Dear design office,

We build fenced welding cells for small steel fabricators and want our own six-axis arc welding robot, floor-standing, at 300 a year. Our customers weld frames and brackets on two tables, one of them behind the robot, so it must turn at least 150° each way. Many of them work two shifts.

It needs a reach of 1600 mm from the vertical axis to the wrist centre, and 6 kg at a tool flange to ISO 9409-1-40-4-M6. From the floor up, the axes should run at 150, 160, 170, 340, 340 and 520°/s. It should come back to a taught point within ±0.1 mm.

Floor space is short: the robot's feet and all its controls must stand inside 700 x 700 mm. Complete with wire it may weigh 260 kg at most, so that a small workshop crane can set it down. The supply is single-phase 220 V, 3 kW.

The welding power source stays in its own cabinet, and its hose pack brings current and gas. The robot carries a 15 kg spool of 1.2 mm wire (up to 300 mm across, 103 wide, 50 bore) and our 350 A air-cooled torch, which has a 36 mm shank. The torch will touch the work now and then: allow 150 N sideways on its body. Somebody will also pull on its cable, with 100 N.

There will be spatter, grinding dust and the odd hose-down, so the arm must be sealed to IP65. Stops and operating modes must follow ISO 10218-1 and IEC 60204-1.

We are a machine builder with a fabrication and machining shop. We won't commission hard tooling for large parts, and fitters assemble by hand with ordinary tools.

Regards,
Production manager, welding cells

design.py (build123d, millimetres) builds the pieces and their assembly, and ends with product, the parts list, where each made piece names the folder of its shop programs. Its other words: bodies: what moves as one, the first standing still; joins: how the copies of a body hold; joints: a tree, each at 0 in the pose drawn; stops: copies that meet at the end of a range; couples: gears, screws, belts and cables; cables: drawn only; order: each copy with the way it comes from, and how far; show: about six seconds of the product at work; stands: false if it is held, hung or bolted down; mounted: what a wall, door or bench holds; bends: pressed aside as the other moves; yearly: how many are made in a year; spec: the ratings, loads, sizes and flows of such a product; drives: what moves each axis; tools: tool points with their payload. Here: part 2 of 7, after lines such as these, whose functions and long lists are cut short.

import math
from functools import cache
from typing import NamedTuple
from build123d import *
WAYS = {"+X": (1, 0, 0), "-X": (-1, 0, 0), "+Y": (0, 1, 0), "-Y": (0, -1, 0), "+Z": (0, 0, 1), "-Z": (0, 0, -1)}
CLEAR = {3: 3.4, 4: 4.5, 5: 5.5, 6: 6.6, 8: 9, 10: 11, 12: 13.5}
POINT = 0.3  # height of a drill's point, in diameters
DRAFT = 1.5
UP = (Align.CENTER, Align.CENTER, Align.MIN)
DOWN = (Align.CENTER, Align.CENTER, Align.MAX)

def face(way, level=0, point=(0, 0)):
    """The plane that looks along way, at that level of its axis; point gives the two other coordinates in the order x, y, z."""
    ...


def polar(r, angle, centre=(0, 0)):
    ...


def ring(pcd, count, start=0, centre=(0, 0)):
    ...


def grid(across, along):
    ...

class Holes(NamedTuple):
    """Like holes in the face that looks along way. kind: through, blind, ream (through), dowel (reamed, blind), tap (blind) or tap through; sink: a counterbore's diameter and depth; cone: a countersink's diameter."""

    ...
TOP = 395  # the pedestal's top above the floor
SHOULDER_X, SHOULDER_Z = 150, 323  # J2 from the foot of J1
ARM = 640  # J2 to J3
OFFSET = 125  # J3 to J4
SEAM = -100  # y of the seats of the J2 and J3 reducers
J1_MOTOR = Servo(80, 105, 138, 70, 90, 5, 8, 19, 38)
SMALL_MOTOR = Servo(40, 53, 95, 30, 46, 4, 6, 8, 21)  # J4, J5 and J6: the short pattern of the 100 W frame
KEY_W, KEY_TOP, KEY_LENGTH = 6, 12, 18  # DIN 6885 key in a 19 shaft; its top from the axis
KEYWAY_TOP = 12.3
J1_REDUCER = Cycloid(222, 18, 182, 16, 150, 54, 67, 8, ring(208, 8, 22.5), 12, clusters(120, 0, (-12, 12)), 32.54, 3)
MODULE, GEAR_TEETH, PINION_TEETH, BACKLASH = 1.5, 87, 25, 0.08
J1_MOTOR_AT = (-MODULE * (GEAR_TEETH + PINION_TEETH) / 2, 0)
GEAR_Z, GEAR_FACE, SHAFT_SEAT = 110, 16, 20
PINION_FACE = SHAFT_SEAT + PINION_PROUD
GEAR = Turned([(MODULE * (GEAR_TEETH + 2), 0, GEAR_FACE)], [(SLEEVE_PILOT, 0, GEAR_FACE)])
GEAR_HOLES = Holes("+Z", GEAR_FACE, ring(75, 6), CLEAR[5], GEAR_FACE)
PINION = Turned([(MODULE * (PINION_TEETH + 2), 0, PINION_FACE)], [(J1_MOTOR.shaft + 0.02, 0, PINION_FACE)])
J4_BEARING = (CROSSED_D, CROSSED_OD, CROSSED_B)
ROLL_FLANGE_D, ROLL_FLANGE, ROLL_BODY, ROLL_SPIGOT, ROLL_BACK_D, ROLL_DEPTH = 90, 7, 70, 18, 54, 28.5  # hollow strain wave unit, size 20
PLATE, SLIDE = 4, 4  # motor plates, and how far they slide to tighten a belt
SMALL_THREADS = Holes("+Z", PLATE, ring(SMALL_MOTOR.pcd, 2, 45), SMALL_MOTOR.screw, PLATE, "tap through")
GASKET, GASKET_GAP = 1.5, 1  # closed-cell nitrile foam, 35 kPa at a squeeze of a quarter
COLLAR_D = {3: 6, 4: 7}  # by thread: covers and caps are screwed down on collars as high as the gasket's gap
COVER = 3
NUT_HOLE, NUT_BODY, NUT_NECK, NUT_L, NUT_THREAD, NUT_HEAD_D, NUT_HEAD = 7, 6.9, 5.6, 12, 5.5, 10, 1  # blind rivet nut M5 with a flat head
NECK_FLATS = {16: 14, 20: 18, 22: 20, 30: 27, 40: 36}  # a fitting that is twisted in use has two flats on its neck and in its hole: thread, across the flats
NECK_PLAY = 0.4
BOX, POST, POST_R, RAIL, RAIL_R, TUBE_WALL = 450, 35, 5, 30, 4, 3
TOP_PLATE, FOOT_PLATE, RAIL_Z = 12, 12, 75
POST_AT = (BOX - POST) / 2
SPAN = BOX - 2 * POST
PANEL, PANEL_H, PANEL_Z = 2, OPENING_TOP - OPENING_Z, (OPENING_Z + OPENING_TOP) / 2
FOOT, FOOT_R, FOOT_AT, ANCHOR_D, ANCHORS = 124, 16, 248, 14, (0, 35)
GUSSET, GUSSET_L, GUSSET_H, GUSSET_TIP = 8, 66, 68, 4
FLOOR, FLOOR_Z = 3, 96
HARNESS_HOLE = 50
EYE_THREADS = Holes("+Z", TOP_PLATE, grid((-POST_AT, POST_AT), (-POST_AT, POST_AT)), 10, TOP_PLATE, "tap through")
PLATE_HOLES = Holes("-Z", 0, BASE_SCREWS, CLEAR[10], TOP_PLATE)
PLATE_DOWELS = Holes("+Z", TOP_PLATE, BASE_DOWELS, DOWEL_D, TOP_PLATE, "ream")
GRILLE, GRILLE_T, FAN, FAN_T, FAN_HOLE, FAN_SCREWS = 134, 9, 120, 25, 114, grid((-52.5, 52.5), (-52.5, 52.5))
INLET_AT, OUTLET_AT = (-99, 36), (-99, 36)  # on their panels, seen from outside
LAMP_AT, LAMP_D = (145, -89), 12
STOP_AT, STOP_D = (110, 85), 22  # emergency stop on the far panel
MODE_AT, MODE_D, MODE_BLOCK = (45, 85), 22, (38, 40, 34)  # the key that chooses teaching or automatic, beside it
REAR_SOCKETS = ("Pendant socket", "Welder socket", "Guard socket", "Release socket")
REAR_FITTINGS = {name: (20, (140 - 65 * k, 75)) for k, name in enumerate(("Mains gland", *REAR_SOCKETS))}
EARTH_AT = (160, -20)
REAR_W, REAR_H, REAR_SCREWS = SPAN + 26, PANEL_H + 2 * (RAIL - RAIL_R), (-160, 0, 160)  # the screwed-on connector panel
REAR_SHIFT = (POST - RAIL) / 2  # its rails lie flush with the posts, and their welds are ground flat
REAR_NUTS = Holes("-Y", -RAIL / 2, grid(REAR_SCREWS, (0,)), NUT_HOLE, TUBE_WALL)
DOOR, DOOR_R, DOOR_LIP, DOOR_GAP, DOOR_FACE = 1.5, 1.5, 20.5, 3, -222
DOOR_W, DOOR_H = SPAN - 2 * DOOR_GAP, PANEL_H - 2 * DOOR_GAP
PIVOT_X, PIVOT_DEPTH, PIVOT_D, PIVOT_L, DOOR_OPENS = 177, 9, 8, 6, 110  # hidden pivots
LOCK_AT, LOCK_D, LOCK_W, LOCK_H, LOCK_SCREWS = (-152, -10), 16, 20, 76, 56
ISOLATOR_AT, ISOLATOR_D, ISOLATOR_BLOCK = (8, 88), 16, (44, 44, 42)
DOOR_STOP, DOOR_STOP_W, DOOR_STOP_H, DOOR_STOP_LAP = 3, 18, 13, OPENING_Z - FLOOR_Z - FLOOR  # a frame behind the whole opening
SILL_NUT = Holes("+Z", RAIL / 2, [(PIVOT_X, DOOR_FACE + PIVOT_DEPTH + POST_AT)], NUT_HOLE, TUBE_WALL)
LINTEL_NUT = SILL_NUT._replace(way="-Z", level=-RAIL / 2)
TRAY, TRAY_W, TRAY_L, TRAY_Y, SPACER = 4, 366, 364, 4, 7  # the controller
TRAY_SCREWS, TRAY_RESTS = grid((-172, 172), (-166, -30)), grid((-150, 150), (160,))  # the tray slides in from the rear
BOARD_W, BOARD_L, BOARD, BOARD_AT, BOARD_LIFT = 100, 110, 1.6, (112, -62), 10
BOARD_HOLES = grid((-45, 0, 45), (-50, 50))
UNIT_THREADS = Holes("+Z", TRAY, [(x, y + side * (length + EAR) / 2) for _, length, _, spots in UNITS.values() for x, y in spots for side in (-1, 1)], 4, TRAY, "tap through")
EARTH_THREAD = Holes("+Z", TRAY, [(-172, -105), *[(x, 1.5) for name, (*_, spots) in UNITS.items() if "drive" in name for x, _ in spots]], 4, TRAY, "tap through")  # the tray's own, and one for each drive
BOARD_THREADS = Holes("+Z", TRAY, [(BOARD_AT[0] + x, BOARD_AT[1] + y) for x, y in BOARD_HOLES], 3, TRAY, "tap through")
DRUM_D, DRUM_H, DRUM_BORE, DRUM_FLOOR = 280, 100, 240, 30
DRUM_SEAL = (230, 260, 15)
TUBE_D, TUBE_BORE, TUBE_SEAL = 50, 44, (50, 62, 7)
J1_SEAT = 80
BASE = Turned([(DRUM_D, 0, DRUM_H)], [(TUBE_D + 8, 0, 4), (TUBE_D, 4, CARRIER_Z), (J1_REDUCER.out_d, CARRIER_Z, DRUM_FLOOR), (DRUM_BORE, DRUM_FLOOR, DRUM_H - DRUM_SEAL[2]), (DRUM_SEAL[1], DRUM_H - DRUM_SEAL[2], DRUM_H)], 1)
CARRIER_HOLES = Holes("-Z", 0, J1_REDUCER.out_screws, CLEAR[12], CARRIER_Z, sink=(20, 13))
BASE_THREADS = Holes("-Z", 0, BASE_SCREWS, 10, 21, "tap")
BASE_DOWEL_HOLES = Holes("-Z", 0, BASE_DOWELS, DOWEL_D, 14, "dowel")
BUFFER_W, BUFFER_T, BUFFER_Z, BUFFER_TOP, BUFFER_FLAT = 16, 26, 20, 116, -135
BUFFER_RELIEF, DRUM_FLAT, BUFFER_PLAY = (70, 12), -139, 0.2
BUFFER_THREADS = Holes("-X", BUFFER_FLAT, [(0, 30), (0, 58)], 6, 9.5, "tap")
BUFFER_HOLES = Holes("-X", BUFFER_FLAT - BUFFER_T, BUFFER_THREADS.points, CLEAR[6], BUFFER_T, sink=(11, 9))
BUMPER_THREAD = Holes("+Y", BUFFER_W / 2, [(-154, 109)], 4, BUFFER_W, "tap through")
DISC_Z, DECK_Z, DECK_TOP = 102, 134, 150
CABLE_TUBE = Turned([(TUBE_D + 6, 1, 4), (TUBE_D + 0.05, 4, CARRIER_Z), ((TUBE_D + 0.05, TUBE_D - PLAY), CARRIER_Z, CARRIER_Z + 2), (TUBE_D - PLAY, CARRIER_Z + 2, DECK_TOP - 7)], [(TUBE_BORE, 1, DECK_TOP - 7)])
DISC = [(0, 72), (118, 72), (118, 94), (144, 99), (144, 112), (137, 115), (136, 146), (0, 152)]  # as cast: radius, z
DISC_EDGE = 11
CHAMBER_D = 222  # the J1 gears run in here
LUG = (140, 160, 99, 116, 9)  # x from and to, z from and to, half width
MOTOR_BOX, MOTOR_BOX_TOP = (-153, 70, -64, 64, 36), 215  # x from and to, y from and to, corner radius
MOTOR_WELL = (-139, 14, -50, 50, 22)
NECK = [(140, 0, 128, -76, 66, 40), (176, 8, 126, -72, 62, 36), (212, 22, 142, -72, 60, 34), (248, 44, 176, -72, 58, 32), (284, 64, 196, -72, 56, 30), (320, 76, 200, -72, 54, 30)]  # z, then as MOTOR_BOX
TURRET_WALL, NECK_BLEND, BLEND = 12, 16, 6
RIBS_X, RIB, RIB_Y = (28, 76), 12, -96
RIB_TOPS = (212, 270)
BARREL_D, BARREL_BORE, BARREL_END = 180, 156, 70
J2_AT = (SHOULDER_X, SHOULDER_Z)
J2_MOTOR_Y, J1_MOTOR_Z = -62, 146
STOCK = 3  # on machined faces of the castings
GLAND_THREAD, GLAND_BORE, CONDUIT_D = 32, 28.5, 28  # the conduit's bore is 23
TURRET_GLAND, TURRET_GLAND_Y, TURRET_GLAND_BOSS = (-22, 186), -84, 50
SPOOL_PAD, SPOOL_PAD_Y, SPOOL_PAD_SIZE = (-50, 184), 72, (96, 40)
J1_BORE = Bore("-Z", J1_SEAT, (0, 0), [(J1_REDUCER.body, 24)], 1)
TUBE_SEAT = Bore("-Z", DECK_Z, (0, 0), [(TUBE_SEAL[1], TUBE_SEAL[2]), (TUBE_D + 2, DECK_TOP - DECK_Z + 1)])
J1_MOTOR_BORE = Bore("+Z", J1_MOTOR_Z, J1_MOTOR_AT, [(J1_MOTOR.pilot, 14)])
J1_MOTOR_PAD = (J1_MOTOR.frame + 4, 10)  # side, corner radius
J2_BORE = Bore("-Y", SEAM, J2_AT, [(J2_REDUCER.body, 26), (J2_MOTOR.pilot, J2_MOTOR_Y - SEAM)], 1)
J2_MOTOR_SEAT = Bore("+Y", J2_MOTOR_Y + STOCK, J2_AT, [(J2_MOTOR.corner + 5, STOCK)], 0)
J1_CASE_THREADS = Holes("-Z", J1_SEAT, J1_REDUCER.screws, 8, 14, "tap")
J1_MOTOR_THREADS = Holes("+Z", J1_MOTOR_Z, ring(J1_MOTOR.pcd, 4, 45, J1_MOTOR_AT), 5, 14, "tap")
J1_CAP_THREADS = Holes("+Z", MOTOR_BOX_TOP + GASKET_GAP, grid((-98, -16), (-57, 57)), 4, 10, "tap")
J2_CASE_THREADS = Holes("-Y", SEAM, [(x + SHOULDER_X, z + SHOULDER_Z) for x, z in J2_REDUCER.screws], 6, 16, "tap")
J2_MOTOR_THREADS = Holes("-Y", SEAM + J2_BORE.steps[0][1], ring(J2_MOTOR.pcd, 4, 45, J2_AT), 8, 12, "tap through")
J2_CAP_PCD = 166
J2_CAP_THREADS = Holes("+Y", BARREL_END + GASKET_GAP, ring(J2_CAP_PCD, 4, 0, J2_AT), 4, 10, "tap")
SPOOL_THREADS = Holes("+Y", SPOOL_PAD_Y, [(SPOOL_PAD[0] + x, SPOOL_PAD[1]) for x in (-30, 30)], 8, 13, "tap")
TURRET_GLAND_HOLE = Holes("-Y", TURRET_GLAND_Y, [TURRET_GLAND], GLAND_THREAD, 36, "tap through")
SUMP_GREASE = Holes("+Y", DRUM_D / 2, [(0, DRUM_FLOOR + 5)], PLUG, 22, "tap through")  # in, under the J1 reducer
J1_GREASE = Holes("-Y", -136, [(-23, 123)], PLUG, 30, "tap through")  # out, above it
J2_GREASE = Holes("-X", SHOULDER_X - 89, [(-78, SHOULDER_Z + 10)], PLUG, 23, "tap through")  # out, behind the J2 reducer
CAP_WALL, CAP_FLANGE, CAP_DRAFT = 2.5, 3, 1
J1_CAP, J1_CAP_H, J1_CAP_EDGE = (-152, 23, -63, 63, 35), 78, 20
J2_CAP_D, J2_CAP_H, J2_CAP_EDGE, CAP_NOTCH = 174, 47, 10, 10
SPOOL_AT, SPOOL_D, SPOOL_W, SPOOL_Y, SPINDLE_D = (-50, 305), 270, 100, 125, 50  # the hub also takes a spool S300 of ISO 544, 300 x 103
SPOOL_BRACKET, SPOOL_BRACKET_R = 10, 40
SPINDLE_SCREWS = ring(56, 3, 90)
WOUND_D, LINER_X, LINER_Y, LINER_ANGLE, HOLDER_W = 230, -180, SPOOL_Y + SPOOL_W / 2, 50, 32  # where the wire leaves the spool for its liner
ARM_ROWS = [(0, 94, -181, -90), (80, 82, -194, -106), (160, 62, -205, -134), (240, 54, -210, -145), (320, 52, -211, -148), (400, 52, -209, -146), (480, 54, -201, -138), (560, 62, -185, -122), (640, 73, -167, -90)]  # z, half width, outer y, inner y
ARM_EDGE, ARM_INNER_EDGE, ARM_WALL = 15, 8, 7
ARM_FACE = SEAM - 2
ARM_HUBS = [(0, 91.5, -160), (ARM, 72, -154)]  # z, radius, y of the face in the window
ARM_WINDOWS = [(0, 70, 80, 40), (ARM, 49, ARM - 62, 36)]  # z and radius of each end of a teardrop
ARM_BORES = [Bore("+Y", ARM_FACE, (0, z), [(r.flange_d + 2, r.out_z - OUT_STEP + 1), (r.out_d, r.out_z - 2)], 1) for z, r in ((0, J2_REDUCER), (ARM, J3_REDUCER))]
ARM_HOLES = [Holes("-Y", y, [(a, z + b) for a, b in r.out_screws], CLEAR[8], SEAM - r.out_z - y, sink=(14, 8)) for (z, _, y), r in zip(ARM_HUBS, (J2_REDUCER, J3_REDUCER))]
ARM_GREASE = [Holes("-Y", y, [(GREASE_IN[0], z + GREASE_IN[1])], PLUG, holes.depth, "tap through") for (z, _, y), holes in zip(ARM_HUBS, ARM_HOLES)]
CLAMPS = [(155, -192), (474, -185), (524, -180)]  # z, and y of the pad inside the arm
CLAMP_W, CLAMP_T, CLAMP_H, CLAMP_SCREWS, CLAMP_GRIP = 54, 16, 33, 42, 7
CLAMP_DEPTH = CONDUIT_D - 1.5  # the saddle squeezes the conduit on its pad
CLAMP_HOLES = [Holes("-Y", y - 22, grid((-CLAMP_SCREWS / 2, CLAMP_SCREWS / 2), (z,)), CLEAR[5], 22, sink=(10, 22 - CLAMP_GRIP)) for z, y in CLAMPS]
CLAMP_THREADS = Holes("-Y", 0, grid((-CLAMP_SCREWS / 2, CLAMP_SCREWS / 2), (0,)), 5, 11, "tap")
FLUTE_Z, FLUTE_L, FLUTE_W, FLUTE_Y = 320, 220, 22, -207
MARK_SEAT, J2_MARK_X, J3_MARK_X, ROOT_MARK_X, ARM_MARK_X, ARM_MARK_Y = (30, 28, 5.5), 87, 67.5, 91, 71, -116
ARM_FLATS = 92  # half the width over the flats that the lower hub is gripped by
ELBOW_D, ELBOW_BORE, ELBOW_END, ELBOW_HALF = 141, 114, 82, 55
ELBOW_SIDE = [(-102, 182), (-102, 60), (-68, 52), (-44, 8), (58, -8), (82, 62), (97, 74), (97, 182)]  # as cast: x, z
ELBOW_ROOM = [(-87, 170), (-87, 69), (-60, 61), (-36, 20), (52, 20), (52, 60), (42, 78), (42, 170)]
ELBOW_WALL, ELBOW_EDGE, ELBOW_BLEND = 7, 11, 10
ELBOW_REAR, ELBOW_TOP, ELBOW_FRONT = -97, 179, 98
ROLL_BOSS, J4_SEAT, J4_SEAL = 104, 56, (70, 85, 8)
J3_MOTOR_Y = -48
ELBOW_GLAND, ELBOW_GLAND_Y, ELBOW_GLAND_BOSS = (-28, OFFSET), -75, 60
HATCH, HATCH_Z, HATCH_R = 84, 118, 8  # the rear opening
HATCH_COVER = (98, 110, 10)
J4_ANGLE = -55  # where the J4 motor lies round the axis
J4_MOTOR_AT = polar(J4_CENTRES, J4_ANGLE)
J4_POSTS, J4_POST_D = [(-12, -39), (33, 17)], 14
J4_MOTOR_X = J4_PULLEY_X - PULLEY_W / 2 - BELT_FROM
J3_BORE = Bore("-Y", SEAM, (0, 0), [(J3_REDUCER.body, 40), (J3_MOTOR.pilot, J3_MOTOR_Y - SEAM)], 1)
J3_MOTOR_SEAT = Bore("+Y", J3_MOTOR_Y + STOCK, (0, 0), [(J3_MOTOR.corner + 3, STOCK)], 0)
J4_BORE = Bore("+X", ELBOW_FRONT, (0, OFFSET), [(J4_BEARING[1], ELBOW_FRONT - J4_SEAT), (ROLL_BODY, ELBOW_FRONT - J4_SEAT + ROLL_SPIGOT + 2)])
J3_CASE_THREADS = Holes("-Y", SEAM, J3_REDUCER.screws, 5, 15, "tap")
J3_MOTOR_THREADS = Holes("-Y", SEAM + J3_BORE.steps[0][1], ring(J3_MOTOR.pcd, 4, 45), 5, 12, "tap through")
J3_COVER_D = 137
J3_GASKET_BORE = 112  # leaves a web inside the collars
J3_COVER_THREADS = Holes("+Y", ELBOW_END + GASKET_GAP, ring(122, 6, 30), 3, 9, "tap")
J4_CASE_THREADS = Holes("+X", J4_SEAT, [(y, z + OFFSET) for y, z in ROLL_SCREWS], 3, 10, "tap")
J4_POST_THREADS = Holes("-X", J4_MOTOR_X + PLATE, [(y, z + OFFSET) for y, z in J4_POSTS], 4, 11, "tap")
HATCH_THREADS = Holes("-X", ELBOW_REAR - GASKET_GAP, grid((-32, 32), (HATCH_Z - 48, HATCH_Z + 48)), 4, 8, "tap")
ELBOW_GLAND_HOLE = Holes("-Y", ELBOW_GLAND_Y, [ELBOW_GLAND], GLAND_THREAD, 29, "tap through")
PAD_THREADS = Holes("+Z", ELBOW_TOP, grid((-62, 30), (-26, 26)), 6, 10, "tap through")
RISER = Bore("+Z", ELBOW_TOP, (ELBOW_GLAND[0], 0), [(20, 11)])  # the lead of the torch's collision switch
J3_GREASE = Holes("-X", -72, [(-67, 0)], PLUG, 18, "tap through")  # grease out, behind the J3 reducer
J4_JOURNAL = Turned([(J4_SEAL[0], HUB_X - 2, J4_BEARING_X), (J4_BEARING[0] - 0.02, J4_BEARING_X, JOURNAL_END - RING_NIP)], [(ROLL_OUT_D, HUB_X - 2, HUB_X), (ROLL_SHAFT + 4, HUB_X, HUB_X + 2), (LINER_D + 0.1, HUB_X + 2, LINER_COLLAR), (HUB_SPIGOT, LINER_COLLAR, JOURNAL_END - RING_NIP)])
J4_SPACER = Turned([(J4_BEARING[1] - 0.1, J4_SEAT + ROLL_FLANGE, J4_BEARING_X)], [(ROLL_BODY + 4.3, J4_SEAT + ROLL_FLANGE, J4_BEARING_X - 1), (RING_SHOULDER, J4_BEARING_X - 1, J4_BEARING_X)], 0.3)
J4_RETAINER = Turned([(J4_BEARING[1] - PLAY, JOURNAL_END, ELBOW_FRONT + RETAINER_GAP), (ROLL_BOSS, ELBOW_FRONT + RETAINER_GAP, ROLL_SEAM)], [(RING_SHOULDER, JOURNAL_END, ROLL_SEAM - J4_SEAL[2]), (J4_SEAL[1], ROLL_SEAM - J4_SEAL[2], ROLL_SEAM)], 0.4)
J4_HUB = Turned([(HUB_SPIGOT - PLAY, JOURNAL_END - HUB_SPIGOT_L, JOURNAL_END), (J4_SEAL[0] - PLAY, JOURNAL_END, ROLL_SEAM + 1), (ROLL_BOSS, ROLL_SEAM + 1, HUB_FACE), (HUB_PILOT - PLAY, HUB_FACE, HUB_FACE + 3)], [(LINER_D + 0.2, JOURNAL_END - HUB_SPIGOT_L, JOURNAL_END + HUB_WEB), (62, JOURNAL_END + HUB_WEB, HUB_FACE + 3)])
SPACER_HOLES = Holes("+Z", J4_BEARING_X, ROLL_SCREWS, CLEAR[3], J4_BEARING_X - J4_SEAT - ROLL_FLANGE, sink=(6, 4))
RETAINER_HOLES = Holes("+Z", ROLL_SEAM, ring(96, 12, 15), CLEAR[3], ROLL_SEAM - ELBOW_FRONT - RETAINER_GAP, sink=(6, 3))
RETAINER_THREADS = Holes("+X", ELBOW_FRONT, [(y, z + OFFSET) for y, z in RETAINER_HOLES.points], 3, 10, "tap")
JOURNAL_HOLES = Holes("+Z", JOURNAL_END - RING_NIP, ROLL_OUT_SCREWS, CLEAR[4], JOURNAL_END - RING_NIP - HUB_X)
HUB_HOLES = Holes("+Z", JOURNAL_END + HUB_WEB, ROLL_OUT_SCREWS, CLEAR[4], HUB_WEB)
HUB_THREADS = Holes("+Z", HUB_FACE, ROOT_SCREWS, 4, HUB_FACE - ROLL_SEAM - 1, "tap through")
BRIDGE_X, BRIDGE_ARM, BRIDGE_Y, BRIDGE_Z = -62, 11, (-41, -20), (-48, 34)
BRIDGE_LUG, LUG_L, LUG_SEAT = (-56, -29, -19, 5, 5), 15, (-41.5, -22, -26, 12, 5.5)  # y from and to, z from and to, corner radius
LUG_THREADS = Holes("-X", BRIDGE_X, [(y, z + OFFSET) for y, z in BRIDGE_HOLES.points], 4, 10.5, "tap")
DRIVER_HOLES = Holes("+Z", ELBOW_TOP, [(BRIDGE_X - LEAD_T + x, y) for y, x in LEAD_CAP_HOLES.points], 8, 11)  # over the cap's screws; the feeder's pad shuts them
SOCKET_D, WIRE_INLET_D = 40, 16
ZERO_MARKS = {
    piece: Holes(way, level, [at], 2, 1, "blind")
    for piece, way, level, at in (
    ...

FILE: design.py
# ---------------------------------------------------------------- features that many pieces share


def spin(points, on=Plane.XY, mode=Mode.ADD, rounds=()):
    """Revolves a half section (r, z) about the normal of a plane; rounds are (corner number, radius)."""
    with BuildSketch(Plane(on.origin, x_dir=on.x_dir, z_dir=-on.y_dir)) as half:
        with BuildLine():
            Polyline(*points, close=True)
        make_face()
        for corner, radius in rounds:
            fillet(half.vertices().sort_by_distance(points[corner])[0], radius)
    return revolve(half.sketch, Axis(on.origin, on.z_dir), mode=mode)


def post(on, d, length, mode=Mode.ADD):
    """A cylinder that stands on a plane; a negative length goes into it."""
    with Locations(on):
        Cylinder(d / 2, abs(length), align=UP if length > 0 else DOWN, mode=mode)


def block(x, y, z, mode=Mode.ADD):
    """A box between two values of each coordinate."""
    with Locations((sum(x) / 2, sum(y) / 2, sum(z) / 2)):
        Box(abs(x[1] - x[0]), abs(y[1] - y[0]), abs(z[1] - z[0]), mode=mode)


def drill(*patterns):
    """Cuts patterns of holes: threads at their major diameter, blind holes with the drill's point."""
    for holes in patterns:
        r, (pilot, deep) = holes.d / 2, holes.drilled()
        if holes.cone:
            section = [(0, 0), (holes.cone / 2, 0), (r, r - holes.cone / 2)]
        elif holes.sink[0]:
            section = [(0, 0), (holes.sink[0] / 2, 0), (holes.sink[0] / 2, -holes.sink[1]), (r, -holes.sink[1])]
        else:
            section = [(0, 0), (r, 0)]
        section.append((r, -holes.depth))
        if holes.kind in ("tap", "dowel"):
            section += [(pilot / 2, -holes.depth), (pilot / 2, -deep)]
        section.append((0, -deep - POINT * pilot * (holes.kind in ("tap", "dowel", "blind"))))
        with BuildPart(mode=Mode.PRIVATE) as cutter:
            spin(section)
        with Locations(*[face(holes.way, holes.level, p) for p in holes.points]):
            add(cutter.part, mode=Mode.SUBTRACT)


def bore(*bores):
    for b in bores:
        section, depth = [(0, 0)], 0
        for d, deep in b.steps:
            section += [(d / 2 + b.lead_in, 0), (d / 2, -b.lead_in)] if b.lead_in and not depth else [(d / 2, -depth)]
            section.append((d / 2, -deep))
            depth = deep
        spin([*section, (0, -depth)], face(b.way, b.level, b.centre), Mode.SUBTRACT)


def skim(way, level, centre, size, depth=12):
    """Takes the stock off a face, over a rectangle."""
    with Locations(face(way, level, centre)):
        Box(*size, depth, align=UP, mode=Mode.SUBTRACT)


def collars(*patterns):
    """The collars that are left standing on a gasket's seat, round the screws of its cover."""
    for holes in patterns:
        for seat in holes.seats():
            post(seat, COLLAR_D[holes.d], -GASKET_GAP)


def mark_seat(x, z):
    """The flat for a pair of zero marks, across a seam."""
    with BuildSketch(face("+X", x, (SEAM - 1, z))) as seat:
        RectangleRounded(*MARK_SEAT)
    return seat.sketch


def drafted(on, a0, a1, b0, b1, r0, r1=None):
    """A casting's section with round corners: its sides a0 and a1 lean in from the parting at b = 0."""
    lean = math.tan(math.radians(DRAFT))
    with BuildSketch(on) as section:
        Polygon((a0, 0), (a0 - b0 * lean, b0), (a1 + b0 * lean, b0), (a1, 0), (a1 - b1 * lean, b1), (a0 + b1 * lean, b1), align=None)
        for radius, near in ((r0, True), (r1 or r0, False)):
            corners = [(a, b) for b in (b0, b1) for a in (a0 if near else a1,)]
            fillet([section.vertices().sort_by_distance(c)[0] for c in corners], radius)
    return section.sketch


def rounded(on, x0, x1, y0, y1, r):
    with BuildSketch(on) as outline:
        with Locations(((x0 + x1) / 2, (y0 + y1) / 2)):
            RectangleRounded(x1 - x0, y1 - y0, r)
    return outline.sketch


def teardrop(on, a, ra, b, rb):
    """Two circles about the points a and b, and the tangents between them."""
    heading = math.degrees(math.atan2(b[1] - a[1], b[0] - a[0]))
    turn = math.degrees(math.acos((ra - rb) / math.dist(a, b)))
    with BuildSketch(on) as outline:
        with BuildLine():
            ThreePointArc(polar(ra, heading + turn, a), polar(ra, heading + 180, a), polar(ra, heading - turn, a))
            Line(polar(ra, heading - turn, a), polar(rb, heading - turn, b))
            ThreePointArc(polar(rb, heading - turn, b), polar(rb, heading, b), polar(rb, heading + turn, b))
            Line(polar(rb, heading + turn, b), polar(ra, heading + turn, a))
        make_face()
    return outline.sketch


def round_holes(points, d):
    with Locations(*points):
        Circle(d / 2, mode=Mode.SUBTRACT)


def neck_section(d, play=0):
    """A round neck with two flats or, with play, its hole."""
    with BuildSketch() as section:
        Circle((d + play) / 2)
        Rectangle(NECK_FLATS[d] + play / 2, 2 * d, mode=Mode.INTERSECT)
    return section.sketch


def keyed_holes(holes, turn=0):
    for d, at in holes:
        with Locations(at):
            add(neck_section(d, NECK_PLAY), rotation=turn, mode=Mode.SUBTRACT)


def turned(shape, *patterns):
    with BuildPart() as piece:
        spin(shape.outline())
        drill(*patterns)
    return piece.part


def plate(blank, thickness, *patterns):
    with BuildPart() as piece:
        extrude(blank, thickness, dir=(0, 0, 1))
        drill(*patterns)
    return piece.part


def tube(side, r, plane, length):
    with BuildSketch(plane) as section:
        RectangleRounded(side, side, r)
        RectangleRounded(side - 2 * TUBE_WALL, side - 2 * TUBE_WALL, r - TUBE_WALL, mode=Mode.SUBTRACT)
    extrude(section.sketch, length)


def folded(on, path, thickness, radius):
    """The section of a bent sheet whose outer face follows path, turning left."""
    ways = [(Vector(b) - Vector(a)).normalized() for a, b in zip(path, path[1:])]
    lefts = [Vector(-w.Y, w.X) for w in ways]
    shifts = [lefts[0], *((a + b) / (1 + a.dot(b)) for a, b in zip(lefts, lefts[1:])), lefts[-1]]
    inner = [tuple(Vector(p) + s * thickness)[:2] for p, s in zip(path, shifts)]
    with BuildSketch(on) as section:
        Polygon(*path, *inner[::-1], align=None)
        fillet([section.vertices().sort_by_distance(p)[0] for p in inner[1:-1]], radius)
        fillet([section.vertices().sort_by_distance(p)[0] for p in path[1:-1]], radius + thickness)
    return section.sketch


def gear_teeth(teeth):
    """A spur gear's outline with involute flanks and a tooth on +x."""
    pitch_r = MODULE * teeth / 2
    base_r, root_r, tip_r = pitch_r * math.cos(math.radians(20)), pitch_r - 1.25 * MODULE, pitch_r + MODULE
    involute = lambda r: math.tan(a := math.acos(min(base_r / r, 1))) - a
    half = lambda r: math.degrees((math.pi * MODULE / 2 - BACKLASH) / (2 * pitch_r) + involute(pitch_r) - involute(r))
    radii = (root_r, pitch_r - 0.2 * MODULE, tip_r)
    with BuildSketch() as outline:
        with BuildLine():
            for k in range(teeth):
                at, step = 360 * k / teeth, 360 / teeth
                ThreePointArc(*[polar(r, at - half(r)) for r in radii])
                Line(polar(tip_r, at - half(tip_r)), polar(tip_r, at + half(tip_r)))
                ThreePointArc(*[polar(r, at + half(r)) for r in radii[::-1]])
                Line(polar(root_r, at + half(root_r)), polar(root_r, at + step - half(root_r)))
        make_face()
    return outline.sketch


# ---------------------------------------------------------------- pedestal


@cache
def make_post():
    with BuildPart() as piece:
        tube(POST, POST_R, Plane.XY, TOP - TOP_PLATE - FOOT_PLATE)
    return piece.part


def make_rail(*patterns):
    with BuildPart() as piece:
        tube(RAIL, RAIL_R, Plane.YZ.offset(-SPAN / 2), SPAN)
        drill(*patterns)
    return piece.part


def make_sill():
    return make_rail(SILL_NUT)


def make_lintel():
    return make_rail(LINTEL_NUT)


def make_rear_rail():
    return make_rail(REAR_NUTS)


def top_plate_blank():
    with BuildSketch() as blank:
        RectangleRounded(BOX, BOX, POST_R)
        Circle(HARNESS_HOLE / 2, mode=Mode.SUBTRACT)
    return blank.sketch


def make_top_plate():
    return plate(top_plate_blank(), TOP_PLATE, EYE_THREADS, PLATE_HOLES, PLATE_DOWELS)


def foot_blank():
    with BuildSketch() as blank:
        RectangleRounded(FOOT, FOOT, FOOT_R)
        round_holes([(a, a) for a in ANCHORS], ANCHOR_D)
        round_holes([(POST_AT - FOOT_AT,) * 2], ANCHOR_D)  # vents the post
    return blank.sketch


@cache
def make_foot():
    return plate(foot_blank(), FOOT_PLATE)


def gusset_blank():
    with BuildSketch() as blank:
        Polygon((0, 0), (GUSSET_L, 0), (GUSSET_L, GUSSET_TIP), (GUSSET_TIP, GUSSET_H), (0, GUSSET_H), align=None)
    return blank.sketch


@cache
def make_gusset():
    return plate(gusset_blank(), GUSSET)


def floor_blank():
    with BuildSketch() as blank:
        with Locations((-REAR_SHIFT / 2, 0)):
            Rectangle(2 * POST_AT - RAIL + REAR_SHIFT, 2 * POST_AT - RAIL)
        with GridLocations(2 * POST_AT, 2 * POST_AT, 2, 2):
            Rectangle(POST + 1, POST + 1, mode=Mode.SUBTRACT)
        round_holes(TRAY_SCREWS, NUT_HOLE)
    return blank.sketch


def make_floor():
    return plate(floor_blank(), FLOOR)


def panel_blank(holes, vent=None, size=(SPAN, PANEL_H), keyed=()):
    with BuildSketch() as blank:
        Rectangle(*size)
        for d, at in holes:
            round_holes([at], d + NECK_PLAY)
        keyed_holes(keyed)
        if vent:
            round_holes([vent], FAN_HOLE)
            round_holes([(vent[0] + x, vent[1] + y) for x, y in FAN_SCREWS], CLEAR[4])
    return blank.sketch


def front_panel_blank():
    return panel_blank([(LAMP_D, LAMP_AT)], INLET_AT)


def side_panel_blank():
    return panel_blank([(STOP_D, STOP_AT)], OUTLET_AT, keyed=[(MODE_D, MODE_AT)])


def rear_panel_blank():
    screws = grid(REAR_SCREWS, (-(PANEL_H + RAIL) / 2, (PANEL_H + RAIL) / 2))
    return panel_blank([REAR_FITTINGS["Mains gland"], (6.2, EARTH_AT), *[(5.6, at) for at in screws]], size=(REAR_W, REAR_H), keyed=[REAR_FITTINGS[name] for name in REAR_SOCKETS])


def make_front_panel():
    return plate(front_panel_blank(), PANEL)


def make_side_panel():
    return plate(side_panel_blank(), PANEL)


def make_rear_panel():
    return plate(rear_panel_blank(), PANEL)


DOOR_HOLES = [(LOCK_D + NECK_PLAY, LOCK_AT), *[(CLEAR[4], (LOCK_AT[0], LOCK_AT[1] + side * LOCK_SCREWS / 2)) for side in (-1, 1)]]
DOOR_CORNER = 3.2  # the lips stop this far short of the corners, which are welded shut before coating
DOOR_PIVOT_HOLES = [Holes(way, side * DOOR_H / 2, [(PIVOT_X, PIVOT_DEPTH)], PIVOT_D + 0.2, DOOR) for way, side in (("-Z", -1), ("+Z", 1))]


def make_door():
    """A pan with four lips; its outer face lies on y = 0."""
    bend = DOOR + DOOR_R
    with BuildPart() as door:
        across = folded(Plane.XY, [(-DOOR_W / 2, DOOR_LIP), (-DOOR_W / 2, 0), (DOOR_W / 2, 0), (DOOR_W / 2, DOOR_LIP)], DOOR, DOOR_R)
        extrude(across, DOOR_H / 2 - DOOR_CORNER, both=True)
        upright = folded(Plane.YZ, [(DOOR_LIP, DOOR_H / 2), (0, DOOR_H / 2), (0, -DOOR_H / 2), (DOOR_LIP, -DOOR_H / 2)], DOOR, DOOR_R)
        extrude(upright, DOOR_W / 2 - DOOR_CORNER, both=True)
        for d, at in DOOR_HOLES:
            post(face("+Y", 0, at), d, bend, Mode.SUBTRACT)
        extrude(face("+Y", 0, ISOLATOR_AT) * neck_section(ISOLATOR_D, NECK_PLAY), bend, dir=WAYS["+Y"], mode=Mode.SUBTRACT)
        drill(*DOOR_PIVOT_HOLES)
    return door.part


def door_stop_blank():
    with BuildSketch() as blank:
        Rectangle(SPAN, PANEL_H + 2 * DOOR_STOP_LAP)
        RectangleRounded(SPAN - 2 * DOOR_STOP_W, PANEL_H - 2 * DOOR_STOP_H, 6, mode=Mode.SUBTRACT)
    return blank.sketch


def make_door_stop():
    return plate(door_stop_blank(), DOOR_STOP)


def tray_blank():
    with BuildSketch() as blank:
        with Locations((0, TRAY_Y)):
            RectangleRounded(TRAY_W, TRAY_L, 5)
        round_holes(TRAY_SCREWS, CLEAR[5])
    return blank.sketch


def make_tray():
    return plate(tray_blank(), TRAY, UNIT_THREADS, BOARD_THREADS, EARTH_THREAD)


def make_brake_board():
    with BuildSketch() as blank:
        Rectangle(BOARD_W, BOARD_L)
        round_holes(BOARD_HOLES, 3.2)
    return plate(blank.sketch, BOARD)


# ---------------------------------------------------------------- base and turret


def stop_slot():
    return rounded(face("-X", BUFFER_FLAT), -BUFFER_W / 2, BUFFER_W / 2, -BUFFER_RELIEF[0] - 8, 8 - BUFFER_Z, 6.5)


def make_base():
    with BuildPart() as base:
        spin(BASE.outline())
        skim("-X", DRUM_FLAT, (0, DRUM_H / 2), (60, DRUM_H + 10))
        extrude(stop_slot(), 10, mode=Mode.SUBTRACT)
        drill(CARRIER_HOLES, BASE_THREADS, BASE_DOWEL_HOLES, BUFFER_THREADS, SUMP_GREASE, ZERO_MARKS["Base"])
    return base.part


def make_j1_stop():
    with BuildPart() as stop:
        block((BUFFER_FLAT - BUFFER_T, BUFFER_FLAT), ((BUFFER_PLAY - BUFFER_W) / 2, (BUFFER_W - BUFFER_PLAY) / 2), (BUFFER_Z, BUFFER_TOP))
        block((BUFFER_FLAT - BUFFER_RELIEF[1], BUFFER_FLAT), (-BUFFER_W, BUFFER_W), (BUFFER_RELIEF[0], BUFFER_TOP), Mode.SUBTRACT)  # the free end clears the drum and the turret's rim
        drill(BUFFER_HOLES, BUMPER_THREAD)
    return stop.part


def make_cable_tube():
    return turned(CABLE_TUBE)


def make_centre_gear():
    with BuildPart() as gear:
        spin(GEAR.outline())
        extrude(gear_teeth(GEAR_TEETH), GEAR_FACE, dir=(0, 0, 1), mode=Mode.INTERSECT)
        drill(GEAR_HOLES)
    return gear.part


def make_j1_pinion():
    with BuildPart() as pinion:
        spin(PINION.outline())
        extrude(gear_teeth(PINION_TEETH), PINION_FACE, dir=(0, 0, 1), mode=Mode.INTERSECT)
        block((0, KEYWAY_TOP), (-KEY_W / 2, KEY_W / 2), (0, PINION_FACE), Mode.SUBTRACT)
    return pinion.part


def ridge(way, level, pull, half, span=(-400, 900)):
    """Trims a cast face that lies along the pull to a shallow ridge on the parting, for draft: it stands at level half to each side."""
    along = Vector(WAYS["+" + pull]).cross(Vector(WAYS[way]))
    lean = math.tan(math.radians(1.2))
    with BuildSketch(Plane(face(way, level).origin, x_dir=WAYS["+" + pull], z_dir=along)) as gable:
        Polygon((-2 * half, -half * lean), (0, half * lean), (2 * half, -half * lean), (2 * half, 20), (-2 * half, 20), align=None)
    axis = Vector(*map(abs, along))
    extrude(gable.sketch.translate(axis * span[0]), span[1] - span[0], dir=axis, mode=Mode.SUBTRACT)


def barrel(centre, d, near, far):
    """A joint's barrel along y, with stock on both ends; it tapers both ways from the parting."""
    lean = math.tan(math.radians(1.2))
    spin([(0, far + STOCK + 2), (d / 2 - far * lean, far + STOCK), (d / 2, 0), (d / 2 + near * lean, near - STOCK), (0, near - STOCK - 2)], face("+Y", 0, centre))


def boss(way, root, top, centre, d, spread):
    """A round boss that widens toward its root, with stock on its face."""
    spin([(0, 0), (d / 2 + spread, 0), (d / 2, abs(top - root) + STOCK), (0, abs(top - root) + STOCK)], face(way, root, centre))


@cache
def turret_skin():
    """The turret's outside as cast; it parts on y = 0."""
    with BuildPart() as skin:
        extrude(drafted(Plane.XY.offset(DECK_Z), *MOTOR_BOX), MOTOR_BOX_TOP + 2 * STOCK - DECK_Z)
        ridge("+Z", MOTOR_BOX_TOP + STOCK, "Y", MOTOR_BOX[3])
        loft([drafted(Plane.XY.offset(z), *row) for z, *row in NECK])
        barrel(J2_AT, BARREL_D, SEAM, BARREL_END)
        fillet(skin.edges(Select.NEW), NECK_BLEND)
        spin(DISC, rounds=[(4, 3), (6, DISC_EDGE)])
        fillet(skin.edges(Select.NEW), BLEND)
        ridge("-Z", J1_SEAT - 2.5, "Y", DISC[1][0])
        for x, top in zip(RIBS_X, RIB_TOPS):
            extrude(rounded(face("-Y", -60), x - RIB / 2, x + RIB / 2, DECK_Z, top, 4), -60 - RIB_Y, taper=DRAFT)
        boss("-Y", -58, TURRET_GLAND_Y, TURRET_GLAND, TURRET_GLAND_BOSS, 3)
        with BuildSketch(face("+Y", 58, SPOOL_PAD)):
            SlotOverall(*SPOOL_PAD_SIZE)
        extrude(amount=SPOOL_PAD_Y + STOCK - 58, taper=5)
        extrude(rounded(Plane.XZ, LUG[0] - 8, *LUG[1:4], 4), LUG[4], both=True, taper=5)
    return skin.part


@cache
def turret_core():
    """The room inside, with stock in the bores: gear chamber, motor well, neck and barrel."""
    with BuildPart() as core:
        mouth, wide = J1_REDUCER.body / 2 - STOCK, J1_SEAT + J1_BORE.steps[0][1] - 2
        spin([(0, 70), (mouth, 70), (mouth, wide), (CHAMBER_D / 2, wide + 2), (CHAMBER_D / 2, DECK_Z), (0, DECK_Z)], rounds=[(3, 3), (4, 4)])
        post(Plane.XY.offset(DECK_Z - 1), TUBE_D + 2 - 2 * STOCK, 20)
        post(face("+Z", DECK_Z - 1, J1_MOTOR_AT), J1_MOTOR.pilot - 2 * STOCK, 20)
        extrude(rounded(Plane.XY.offset(DECK_TOP), *MOTOR_WELL), MOTOR_BOX_TOP + 10 - DECK_TOP)
        extrude(rounded(Plane.XY.offset(DECK_TOP), -20, 90, MOTOR_WELL[2] + 2, MOTOR_WELL[3] - 2, 20), MOTOR_BOX_TOP - TURRET_WALL - DECK_TOP)
        rows = [(max(z, DECK_TOP + 1), x0 + TURRET_WALL + 2, x1 - TURRET_WALL - 2, y0 + TURRET_WALL + 3, y1 - TURRET_WALL, r - TURRET_WALL) for z, x0, x1, y0, y1, r in NECK]
        loft([rounded(Plane.XY.offset(z), *row) for z, *row in rows])
        (seat, deep), (pilot, _) = J2_BORE.steps
        floor = J2_MOTOR_Y + STOCK
        spin([(0, SEAM - 10), (seat / 2 - STOCK, SEAM - 10), (seat / 2 - STOCK, SEAM + deep - STOCK), (pilot / 2 - STOCK, SEAM + deep - STOCK), (pilot / 2 - STOCK, floor), (BARREL_BORE / 2, floor), (BARREL_BORE / 2, BARREL_END + 10), (0, BARREL_END + 10)], face("+Y", 0, J2_AT), rounds=[(5, 5)])
    return core.part


CAP_SEAT = (MOTOR_BOX[0] - 5, 24)  # x from and to of the milled top of the motor box


def j1_motor_pad():
    side, r = J1_MOTOR_PAD
    return rounded(face("+Z", J1_MOTOR_Z, J1_MOTOR_AT), -side / 2, side / 2, -side / 2, side / 2, r)


def make_turret():
    with BuildPart() as turret:
        add(turret_skin())
        add(turret_core(), mode=Mode.SUBTRACT)
        track = DRUM_SEAL[0] / 2
        spin([(0, 60), (170, 60), (170, DISC_Z), (track, DISC_Z), (track, J1_SEAT + 1), (track - 1, J1_SEAT), (0, J1_SEAT)], mode=Mode.SUBTRACT)  # seat and seal track
        block(CAP_SEAT, (-70, 70), (MOTOR_BOX_TOP, MOTOR_BOX_TOP + STOCK + 2), Mode.SUBTRACT)
        extrude(j1_motor_pad(), DECK_TOP + 1 - J1_MOTOR_Z, mode=Mode.SUBTRACT)
        post(face("-Y", SEAM, J2_AT), BARREL_D, 10, Mode.SUBTRACT)
        post(face("+Y", BARREL_END, J2_AT), BARREL_D, 10, Mode.SUBTRACT)
        post(face("-Y", TURRET_GLAND_Y, TURRET_GLAND), TURRET_GLAND_BOSS + 4, 5, Mode.SUBTRACT)
        skim("+Y", SPOOL_PAD_Y, SPOOL_PAD, SPOOL_PAD_SIZE, 5)
        extrude(mark_seat(SHOULDER_X + J2_MARK_X, SHOULDER_Z), 5, mode=Mode.SUBTRACT)
        collars(J1_CAP_THREADS, J2_CAP_THREADS)
        bore(J1_BORE, TUBE_SEAT, J1_MOTOR_BORE, J2_BORE, J2_MOTOR_SEAT)
        drill(J1_CASE_THREADS, J1_MOTOR_THREADS, J1_CAP_THREADS, J2_CASE_THREADS, J2_MOTOR_THREADS, J2_CAP_THREADS, SPOOL_THREADS, TURRET_GLAND_HOLE, J1_GREASE, J2_GREASE, ZERO_MARKS["Turret"])
    return turret.part


def j1_gasket_blank():
    with BuildSketch() as blank:
        add(rounded(Plane.XY, *J1_CAP))
        add(rounded(Plane.XY, *MOTOR_WELL), mode=Mode.SUBTRACT)
        round_holes(J1_CAP_THREADS.points, COLLAR_D[4])
    return blank.sketch


def make_j1_gasket():
    return plate(j1_gasket_blank(), GASKET)

def j1_dome(inset):
    """The cap's outside or, set in by its wall, its room; four flutes lead to the screws."""
    x0, x1, y0, y1, r = J1_CAP
    with BuildPart() as dome:
        extrude(rounded(Plane.XY, x0 + inset, x1 - inset, y0 + inset, y1 - inset, r - inset), J1_CAP_H - inset, taper=CAP_DRAFT)
        fillet(dome.edges().group_by(Axis.Z)[-1], J1_CAP_EDGE - inset)
        with BuildSketch(Plane.XY.offset(0 if inset else CAP_FLANGE)):
            with Locations(*[(x, y + math.copysign(CAP_NOTCH, y)) for x, y in J1_CAP_THREADS.points]):
                SlotCenterToCenter(2 * CAP_NOTCH, CAP_NOTCH + 2 * inset, rotation=90)
        extrude(amount=J1_CAP_H, taper=-CAP_DRAFT, mode=Mode.SUBTRACT)
    return dome.part


def make_j1_cap():
    with BuildPart() as cap:
        add(j1_dome(0))
        add(j1_dome(CAP_WALL), mode=Mode.SUBTRACT)
        drill(Holes("+Z", CAP_FLANGE, J1_CAP_THREADS.points, CLEAR[4], CAP_FLANGE))
    return cap.part


def j2_gasket_blank():
    with BuildSketch() as blank:
        Circle(J2_CAP_D / 2 + 1)
        Circle(BARREL_BORE / 2, mode=Mode.SUBTRACT)
        round_holes(ring(J2_CAP_PCD, 4), COLLAR_D[4])
    return blank.sketch


def make_j2_gasket():
    return plate(j2_gasket_blank(), GASKET)


def j2_dome(inset):
    """The cap's outside or, set in by its wall, its room; four flutes lead to the screws."""
    r, top = J2_CAP_D / 2 - inset, J2_CAP_H - inset
    with BuildPart() as dome:
        spin([(0, 0), (r, 0), (r, 2), (r - 3, top), (0, top)], rounds=[(3, J2_CAP_EDGE - inset)])
        with BuildSketch(Plane.XY.offset(0 if inset else CAP_FLANGE)):
            with PolarLocations(J2_CAP_PCD / 2 + CAP_NOTCH, 4):
                SlotCenterToCenter(2 * CAP_NOTCH, CAP_NOTCH + 2 * inset)
        extrude(amount=J2_CAP_H, taper=-CAP_DRAFT, mode=Mode.SUBTRACT)
    return dome.part


def make_j2_cap():
    with BuildPart() as cap:
        add(j2_dome(0))
        add(j2_dome(CAP_WALL), mode=Mode.SUBTRACT)
        drill(Holes("+Z", CAP_FLANGE, ring(J2_CAP_PCD, 4), CLEAR[4], CAP_FLANGE))
    return cap.part


def spool_bracket_blank():
    foot = [(x - SPOOL_AT[0], z - SPOOL_AT[1]) for x, z in SPOOL_THREADS.points]
    low = foot[0][1] - 16
    with BuildSketch() as blank:
        with BuildLine():
            Polyline((-SPOOL_BRACKET_R, 0), (-46, low), (46, low), (SPOOL_BRACKET_R, 0))
            ThreePointArc((SPOOL_BRACKET_R, 0), (0, SPOOL_BRACKET_R), (-SPOOL_BRACKET_R, 0))
        make_face()
        fillet(blank.vertices().group_by(Axis.Y)[0], 10)
        add(teardrop(Plane.XY, (0, 0), SPOOL_BRACKET_R - 8, (LINER_X, 0), HOLDER_W - 6))
        round_holes(foot + SPINDLE_SCREWS, CLEAR[8])
    return blank.sketch


def make_spool_bracket():
    return plate(spool_bracket_blank(), SPOOL_BRACKET)


def liner_holder_blank():
    with BuildSketch() as blank:
        Rectangle(HOLDER_W, LINER_Y - SPOOL_PAD_Y - SPOOL_BRACKET, align=(Align.CENTER, Align.MAX))
        Circle(HOLDER_W / 2)
        Circle(WIRE_INLET_D / 2 + 0.25, mode=Mode.SUBTRACT)
    return blank.sketch


def make_liner_holder():
    return plate(liner_holder_blank(), SPOOL_BRACKET)


# ---------------------------------------------------------------- lower arm


def arm_section(z, half, outer, inner, wall=0):
    across = Plane((0, 0, z), x_dir=(0, 1, 0), z_dir=(0, 0, 1))
    return drafted(across, outer + wall, inner - wall, wall - half, half - wall, ARM_EDGE - wall, max(ARM_INNER_EDGE - wall, 4))


@cache
def arm_skin():
    """The bowed arm as cast, with a round hub at each end; it parts on x = 0."""
    with BuildPart() as skin:
        loft([arm_section(*row) for row in ARM_ROWS])
        for row, turn in ((ARM_ROWS[0], 1), (ARM_ROWS[-1], -1)):
            half = split(arm_section(*row), Plane.YZ, mode=Mode.PRIVATE)
            revolve(half, Axis((0, 0, row[0]), (0, turn, 0)), 180)
        for z, r, y in ARM_HUBS:
            spin([(0, y), (r, y), (r, ARM_FACE + STOCK + 1), (0, ARM_FACE + STOCK + 4)], face("+Y", 0, (0, z)))
        block((-ARM_FLATS, ARM_FLATS), (-220, -80), (-100, ARM + 80), Mode.INTERSECT)
    return skin.part


def arm_window(k, level):
    z0, r0, z1, r1 = ARM_WINDOWS[k]
    return teardrop(face("-Y", level), (0, z0), r0, (0, z1), r1)


@cache
def arm_core():
    """The conduit's way through the arm, and its two windows."""
    with BuildPart() as core:
        loft([arm_section(*row, ARM_WALL) for row in ARM_ROWS])
        block((-100, 100), (-220, -80), (-1, 50), Mode.SUBTRACT)
        block((-100, 100), (-220, -80), (ARM - 40, ARM + 1), Mode.SUBTRACT)
        block((-100, 100), (ARM_FACE - ARM_WALL - 2, -80), (0, ARM), Mode.SUBTRACT)
        for z, r, y in ARM_HUBS:  # each hub is stepped, to let the conduit's clamps pass
            spin([(0, 1), (r - 7, 1), (r - 7, 11), (r + 1, 16), (r + 1, 80), (0, 80)], face("+Y", y, (0, z)), Mode.SUBTRACT)
        for k, (_, _, y) in enumerate(ARM_HUBS):
            extrude(arm_window(k, y), 55)
        block((-FLUTE_W / 2 - 5, FLUTE_W / 2 + 5), (FLUTE_Y - 5, FLUTE_Y + 6), (FLUTE_Z - FLUTE_L / 2, FLUTE_Z + FLUTE_L / 2), Mode.SUBTRACT)  # backs the flute
        for z, y in CLAMPS:  # pads for the conduit clamps
            block((-CLAMP_W / 2 - 2, CLAMP_W / 2 + 2), (y - 15, y), (z - CLAMP_T / 2 - 2, z + CLAMP_T / 2 + 2), Mode.SUBTRACT)
    return core.part


def flute_outline():
    with BuildSketch(face("-Y", FLUTE_Y, (0, FLUTE_Z))) as outline:
        SlotOverall(FLUTE_L, FLUTE_W, rotation=90)
    return outline.sketch


def arm_mark_seats():
    return [rounded(face("+Y", ARM_MARK_Y, (x, z)), 0, 24, -22, 22, 10) for x, z in ((ROOT_MARK_X, 0), (ARM_MARK_X, ARM))]


def make_lower_arm():
    with BuildPart() as arm:
        add(arm_skin())
        add(arm_core(), mode=Mode.SUBTRACT)
        block((-100, 100), (ARM_FACE, -80), (-100, ARM + 80), Mode.SUBTRACT)
        extrude(flute_outline(), 10, mode=Mode.SUBTRACT)
        for outline in arm_mark_seats():
            extrude(outline, ARM_FACE - ARM_MARK_Y, dir=WAYS["+Y"], mode=Mode.SUBTRACT)
        bore(*ARM_BORES)
        drill(*ARM_HOLES, *ARM_GREASE, *CLAMP_HOLES)
    return arm.part


def conduit_clamp_outline():
    with BuildSketch() as outline:
        Rectangle(CLAMP_W, CLAMP_H, align=(Align.CENTER, Align.MIN))
        fillet(outline.vertices().group_by(Axis.Y)[-1], 12)
        SlotOverall(2 * CLAMP_DEPTH, CONDUIT_D + 0.5, rotation=90, mode=Mode.SUBTRACT)
    return outline.sketch


@cache
def make_conduit_clamp():
    with BuildPart() as clamp:
        extrude(conduit_clamp_outline(), CLAMP_T / 2, both=True)
        drill(CLAMP_THREADS)
    return clamp.part


# ---------------------------------------------------------------- elbow


def cushion(side, half, corner, edge):
    """A side view drawn out both ways from the parting with draft, and rounded."""
    with BuildPart() as shape:
        with BuildSketch(Plane.XZ) as view:
            Polygon(*side, align=None)
            fillet(view.vertices(), corner)
        extrude(amount=half, taper=DRAFT)
        fillet(shape.edges().group_by(Axis.Y)[0], edge)
        mirror(about=Plane.XZ)
    return shape.part


@cache
def elbow_skin():
    """The elbow's outside as cast; it parts on y = 0."""
    with BuildPart() as skin:
        add(cushion(ELBOW_SIDE, ELBOW_HALF, ELBOW_EDGE + 3, ELBOW_EDGE))
        barrel((0, 0), ELBOW_D, SEAM, ELBOW_END)
        fillet(skin.edges(Select.NEW), ELBOW_BLEND)
        spin([(0, J4_SEAT - 10), (ROLL_BOSS / 2 - 6, J4_SEAT - 10), (ROLL_BOSS / 2, J4_SEAT), (ROLL_BOSS / 2, ELBOW_FRONT + STOCK), (0, ELBOW_FRONT + STOCK + 2)], face("+X", 0, (0, OFFSET)))
        boss("-Y", 2 - ELBOW_HALF, ELBOW_GLAND_Y, ELBOW_GLAND, ELBOW_GLAND_BOSS, 8)
        fillet(skin.edges(Select.NEW), BLEND)
    return skin.part


def hatch_outline(on):
    return rounded(on, -HATCH / 2, HATCH / 2, -HATCH / 2, HATCH / 2, HATCH_R)


@cache
def elbow_core():
    with BuildPart() as core:
        add(cushion(ELBOW_ROOM, ELBOW_HALF - ELBOW_WALL, 7, 4))
        for y, z in J4_POSTS:  # posts for the J4 motor plate
            post(face("+X", J4_MOTOR_X + PLATE - STOCK, (y, z + OFFSET)), J4_POST_D, 44, Mode.SUBTRACT)
        extrude(rounded(face("+X", BRIDGE_X - STOCK, (0, OFFSET)), *BRIDGE_LUG), LUG_L + STOCK, dir=WAYS["+X"], mode=Mode.SUBTRACT)
        (seat, deep), (pilot, _) = J3_BORE.steps
        floor = J3_MOTOR_Y + STOCK
        spin([(0, SEAM - 10), (seat / 2 - STOCK, SEAM - 10), (seat / 2 - STOCK, SEAM + deep - STOCK), (pilot / 2 - STOCK, SEAM + deep - STOCK), (pilot / 2 - STOCK, floor), (ELBOW_BORE / 2, floor), (ELBOW_BORE / 2, ELBOW_END + 10), (0, ELBOW_END + 10)], face("+Y"), rounds=[(5, 3)])
        post(face("+X", ELBOW_ROOM[-1][0] - 3, (0, OFFSET)), ROLL_BODY - 2 * STOCK, 30)
        post(face("+X", J4_SEAT + STOCK, (0, OFFSET)), J4_BEARING[1] - 2 * STOCK, ELBOW_FRONT - J4_SEAT + 8)
        extrude(hatch_outline(face("-X", ELBOW_ROOM[0][0] + 4, (0, HATCH_Z))), 28)
    return core.part


def lug_seat():
    return rounded(face("+X", BRIDGE_X, (0, OFFSET)), *LUG_SEAT)


def make_elbow_housing():
    with BuildPart() as elbow:
        add(elbow_skin())
        add(elbow_core(), mode=Mode.SUBTRACT)
        skim("+Z", ELBOW_TOP, (0, 0), (230, 130))
        skim("-X", ELBOW_REAR, (0, HATCH_Z), (130, 140))
        post(face("+X", ELBOW_FRONT, (0, OFFSET)), ROLL_BOSS + 2, 10, Mode.SUBTRACT)
        post(face("-Y", SEAM), ELBOW_D, 10, Mode.SUBTRACT)
        post(face("+Y", ELBOW_END), ELBOW_D, 10, Mode.SUBTRACT)
        post(face("-Y", ELBOW_GLAND_Y, ELBOW_GLAND), ELBOW_GLAND_BOSS + 6, 5, Mode.SUBTRACT)
        for at in J4_POST_THREADS.points:
            post(face("-X", J4_POST_THREADS.level, at), J4_POST_D + 3, STOCK + 1, Mode.SUBTRACT)
        extrude(lug_seat(), STOCK + 1, dir=WAYS["-X"], mode=Mode.SUBTRACT)
        extrude(mark_seat(J3_MARK_X, 0), 5, mode=Mode.SUBTRACT)
        collars(J3_COVER_THREADS, HATCH_THREADS)
        bore(J3_BORE, J3_MOTOR_SEAT, J4_BORE, RISER)
        drill(J3_CASE_THREADS, J3_MOTOR_THREADS, J3_COVER_THREADS, J4_CASE_THREADS, RETAINER_THREADS, J4_POST_THREADS, LUG_THREADS, HATCH_THREADS, ELBOW_GLAND_HOLE, PAD_THREADS, DRIVER_HOLES, J3_GREASE)
    return elbow.part


def sunk(points, screw):
    """Countersunk holes in a flat cover, ISO 10642."""
    return Holes("+Z", COVER, points, CLEAR[screw], COVER, cone=2.24 * screw)


J3_COVER_HOLES = sunk(J3_COVER_THREADS.points, 3)
HATCH_SCREWS = [(y, z - HATCH_Z) for y, z in HATCH_THREADS.points]


def j3_cover_blank():
    with BuildSketch() as blank:
        Circle(J3_COVER_D / 2)
    return blank.sketch


def make_j3_cover():
    return plate(j3_cover_blank(), COVER, J3_COVER_HOLES)


def j3_gasket_blank():
    with BuildSketch() as blank:
        add(j3_cover_blank())
        Circle(J3_GASKET_BORE / 2, mode=Mode.SUBTRACT)
        round_holes(J3_COVER_HOLES.points, COLLAR_D[3])
    return blank.sketch


def make_j3_gasket():
    return plate(j3_gasket_blank(), GASKET)


def elbow_cover_blank():
    with BuildSketch() as blank:
        RectangleRounded(*HATCH_COVER)
        round_holes(HATCH_SCREWS, CLEAR[4])
    return blank.sketch


def make_elbow_cover():
    return plate(elbow_cover_blank(), COVER)


def elbow_gasket_blank():
    with BuildSketch() as blank:
        add(elbow_cover_blank())
        add(hatch_outline(Plane.XY), mode=Mode.SUBTRACT)
        round_holes(HATCH_SCREWS, COLLAR_D[4])
    return blank.sketch


def make_elbow_gasket():
    return plate(elbow_gasket_blank(), GASKET)


def motor_plate_blank(screws, angle):
    """A small motor's plate, with slots along the belt."""
    with BuildSketch() as blank:
        RectangleRounded(SMALL_MOTOR.frame + 2, SMALL_MOTOR.frame + 2, 4)
        for at in screws:
            add(teardrop(Plane.XY, (0, 0), 19, at, 7.5))
        Circle(SMALL_MOTOR.pilot / 2 + 0.15, mode=Mode.SUBTRACT)
        with Locations(*screws):
            SlotCenterToCenter(SLIDE, CLEAR[4], rotation=angle, mode=Mode.SUBTRACT)
    return blank.sketch


def j4_plate_blank():
    return motor_plate_blank([(y - J4_MOTOR_AT[0], z - J4_MOTOR_AT[1]) for y, z in J4_POSTS], J4_ANGLE)


def make_j4_plate():
    return plate(j4_plate_blank(), PLATE, SMALL_THREADS)


def make_j4_hub():
    return turned(J4_HUB, HUB_HOLES, HUB_THREADS, ZERO_MARKS["J4 hub"])


def make_j4_journal():
    return turned(J4_JOURNAL, JOURNAL_HOLES)


def make_j4_spacer():
    return turned(J4_SPACER, SPACER_HOLES)


def make_j4_retainer():
    return turned(J4_RETAINER, RETAINER_HOLES, ZERO_MARKS["J4 retainer"])
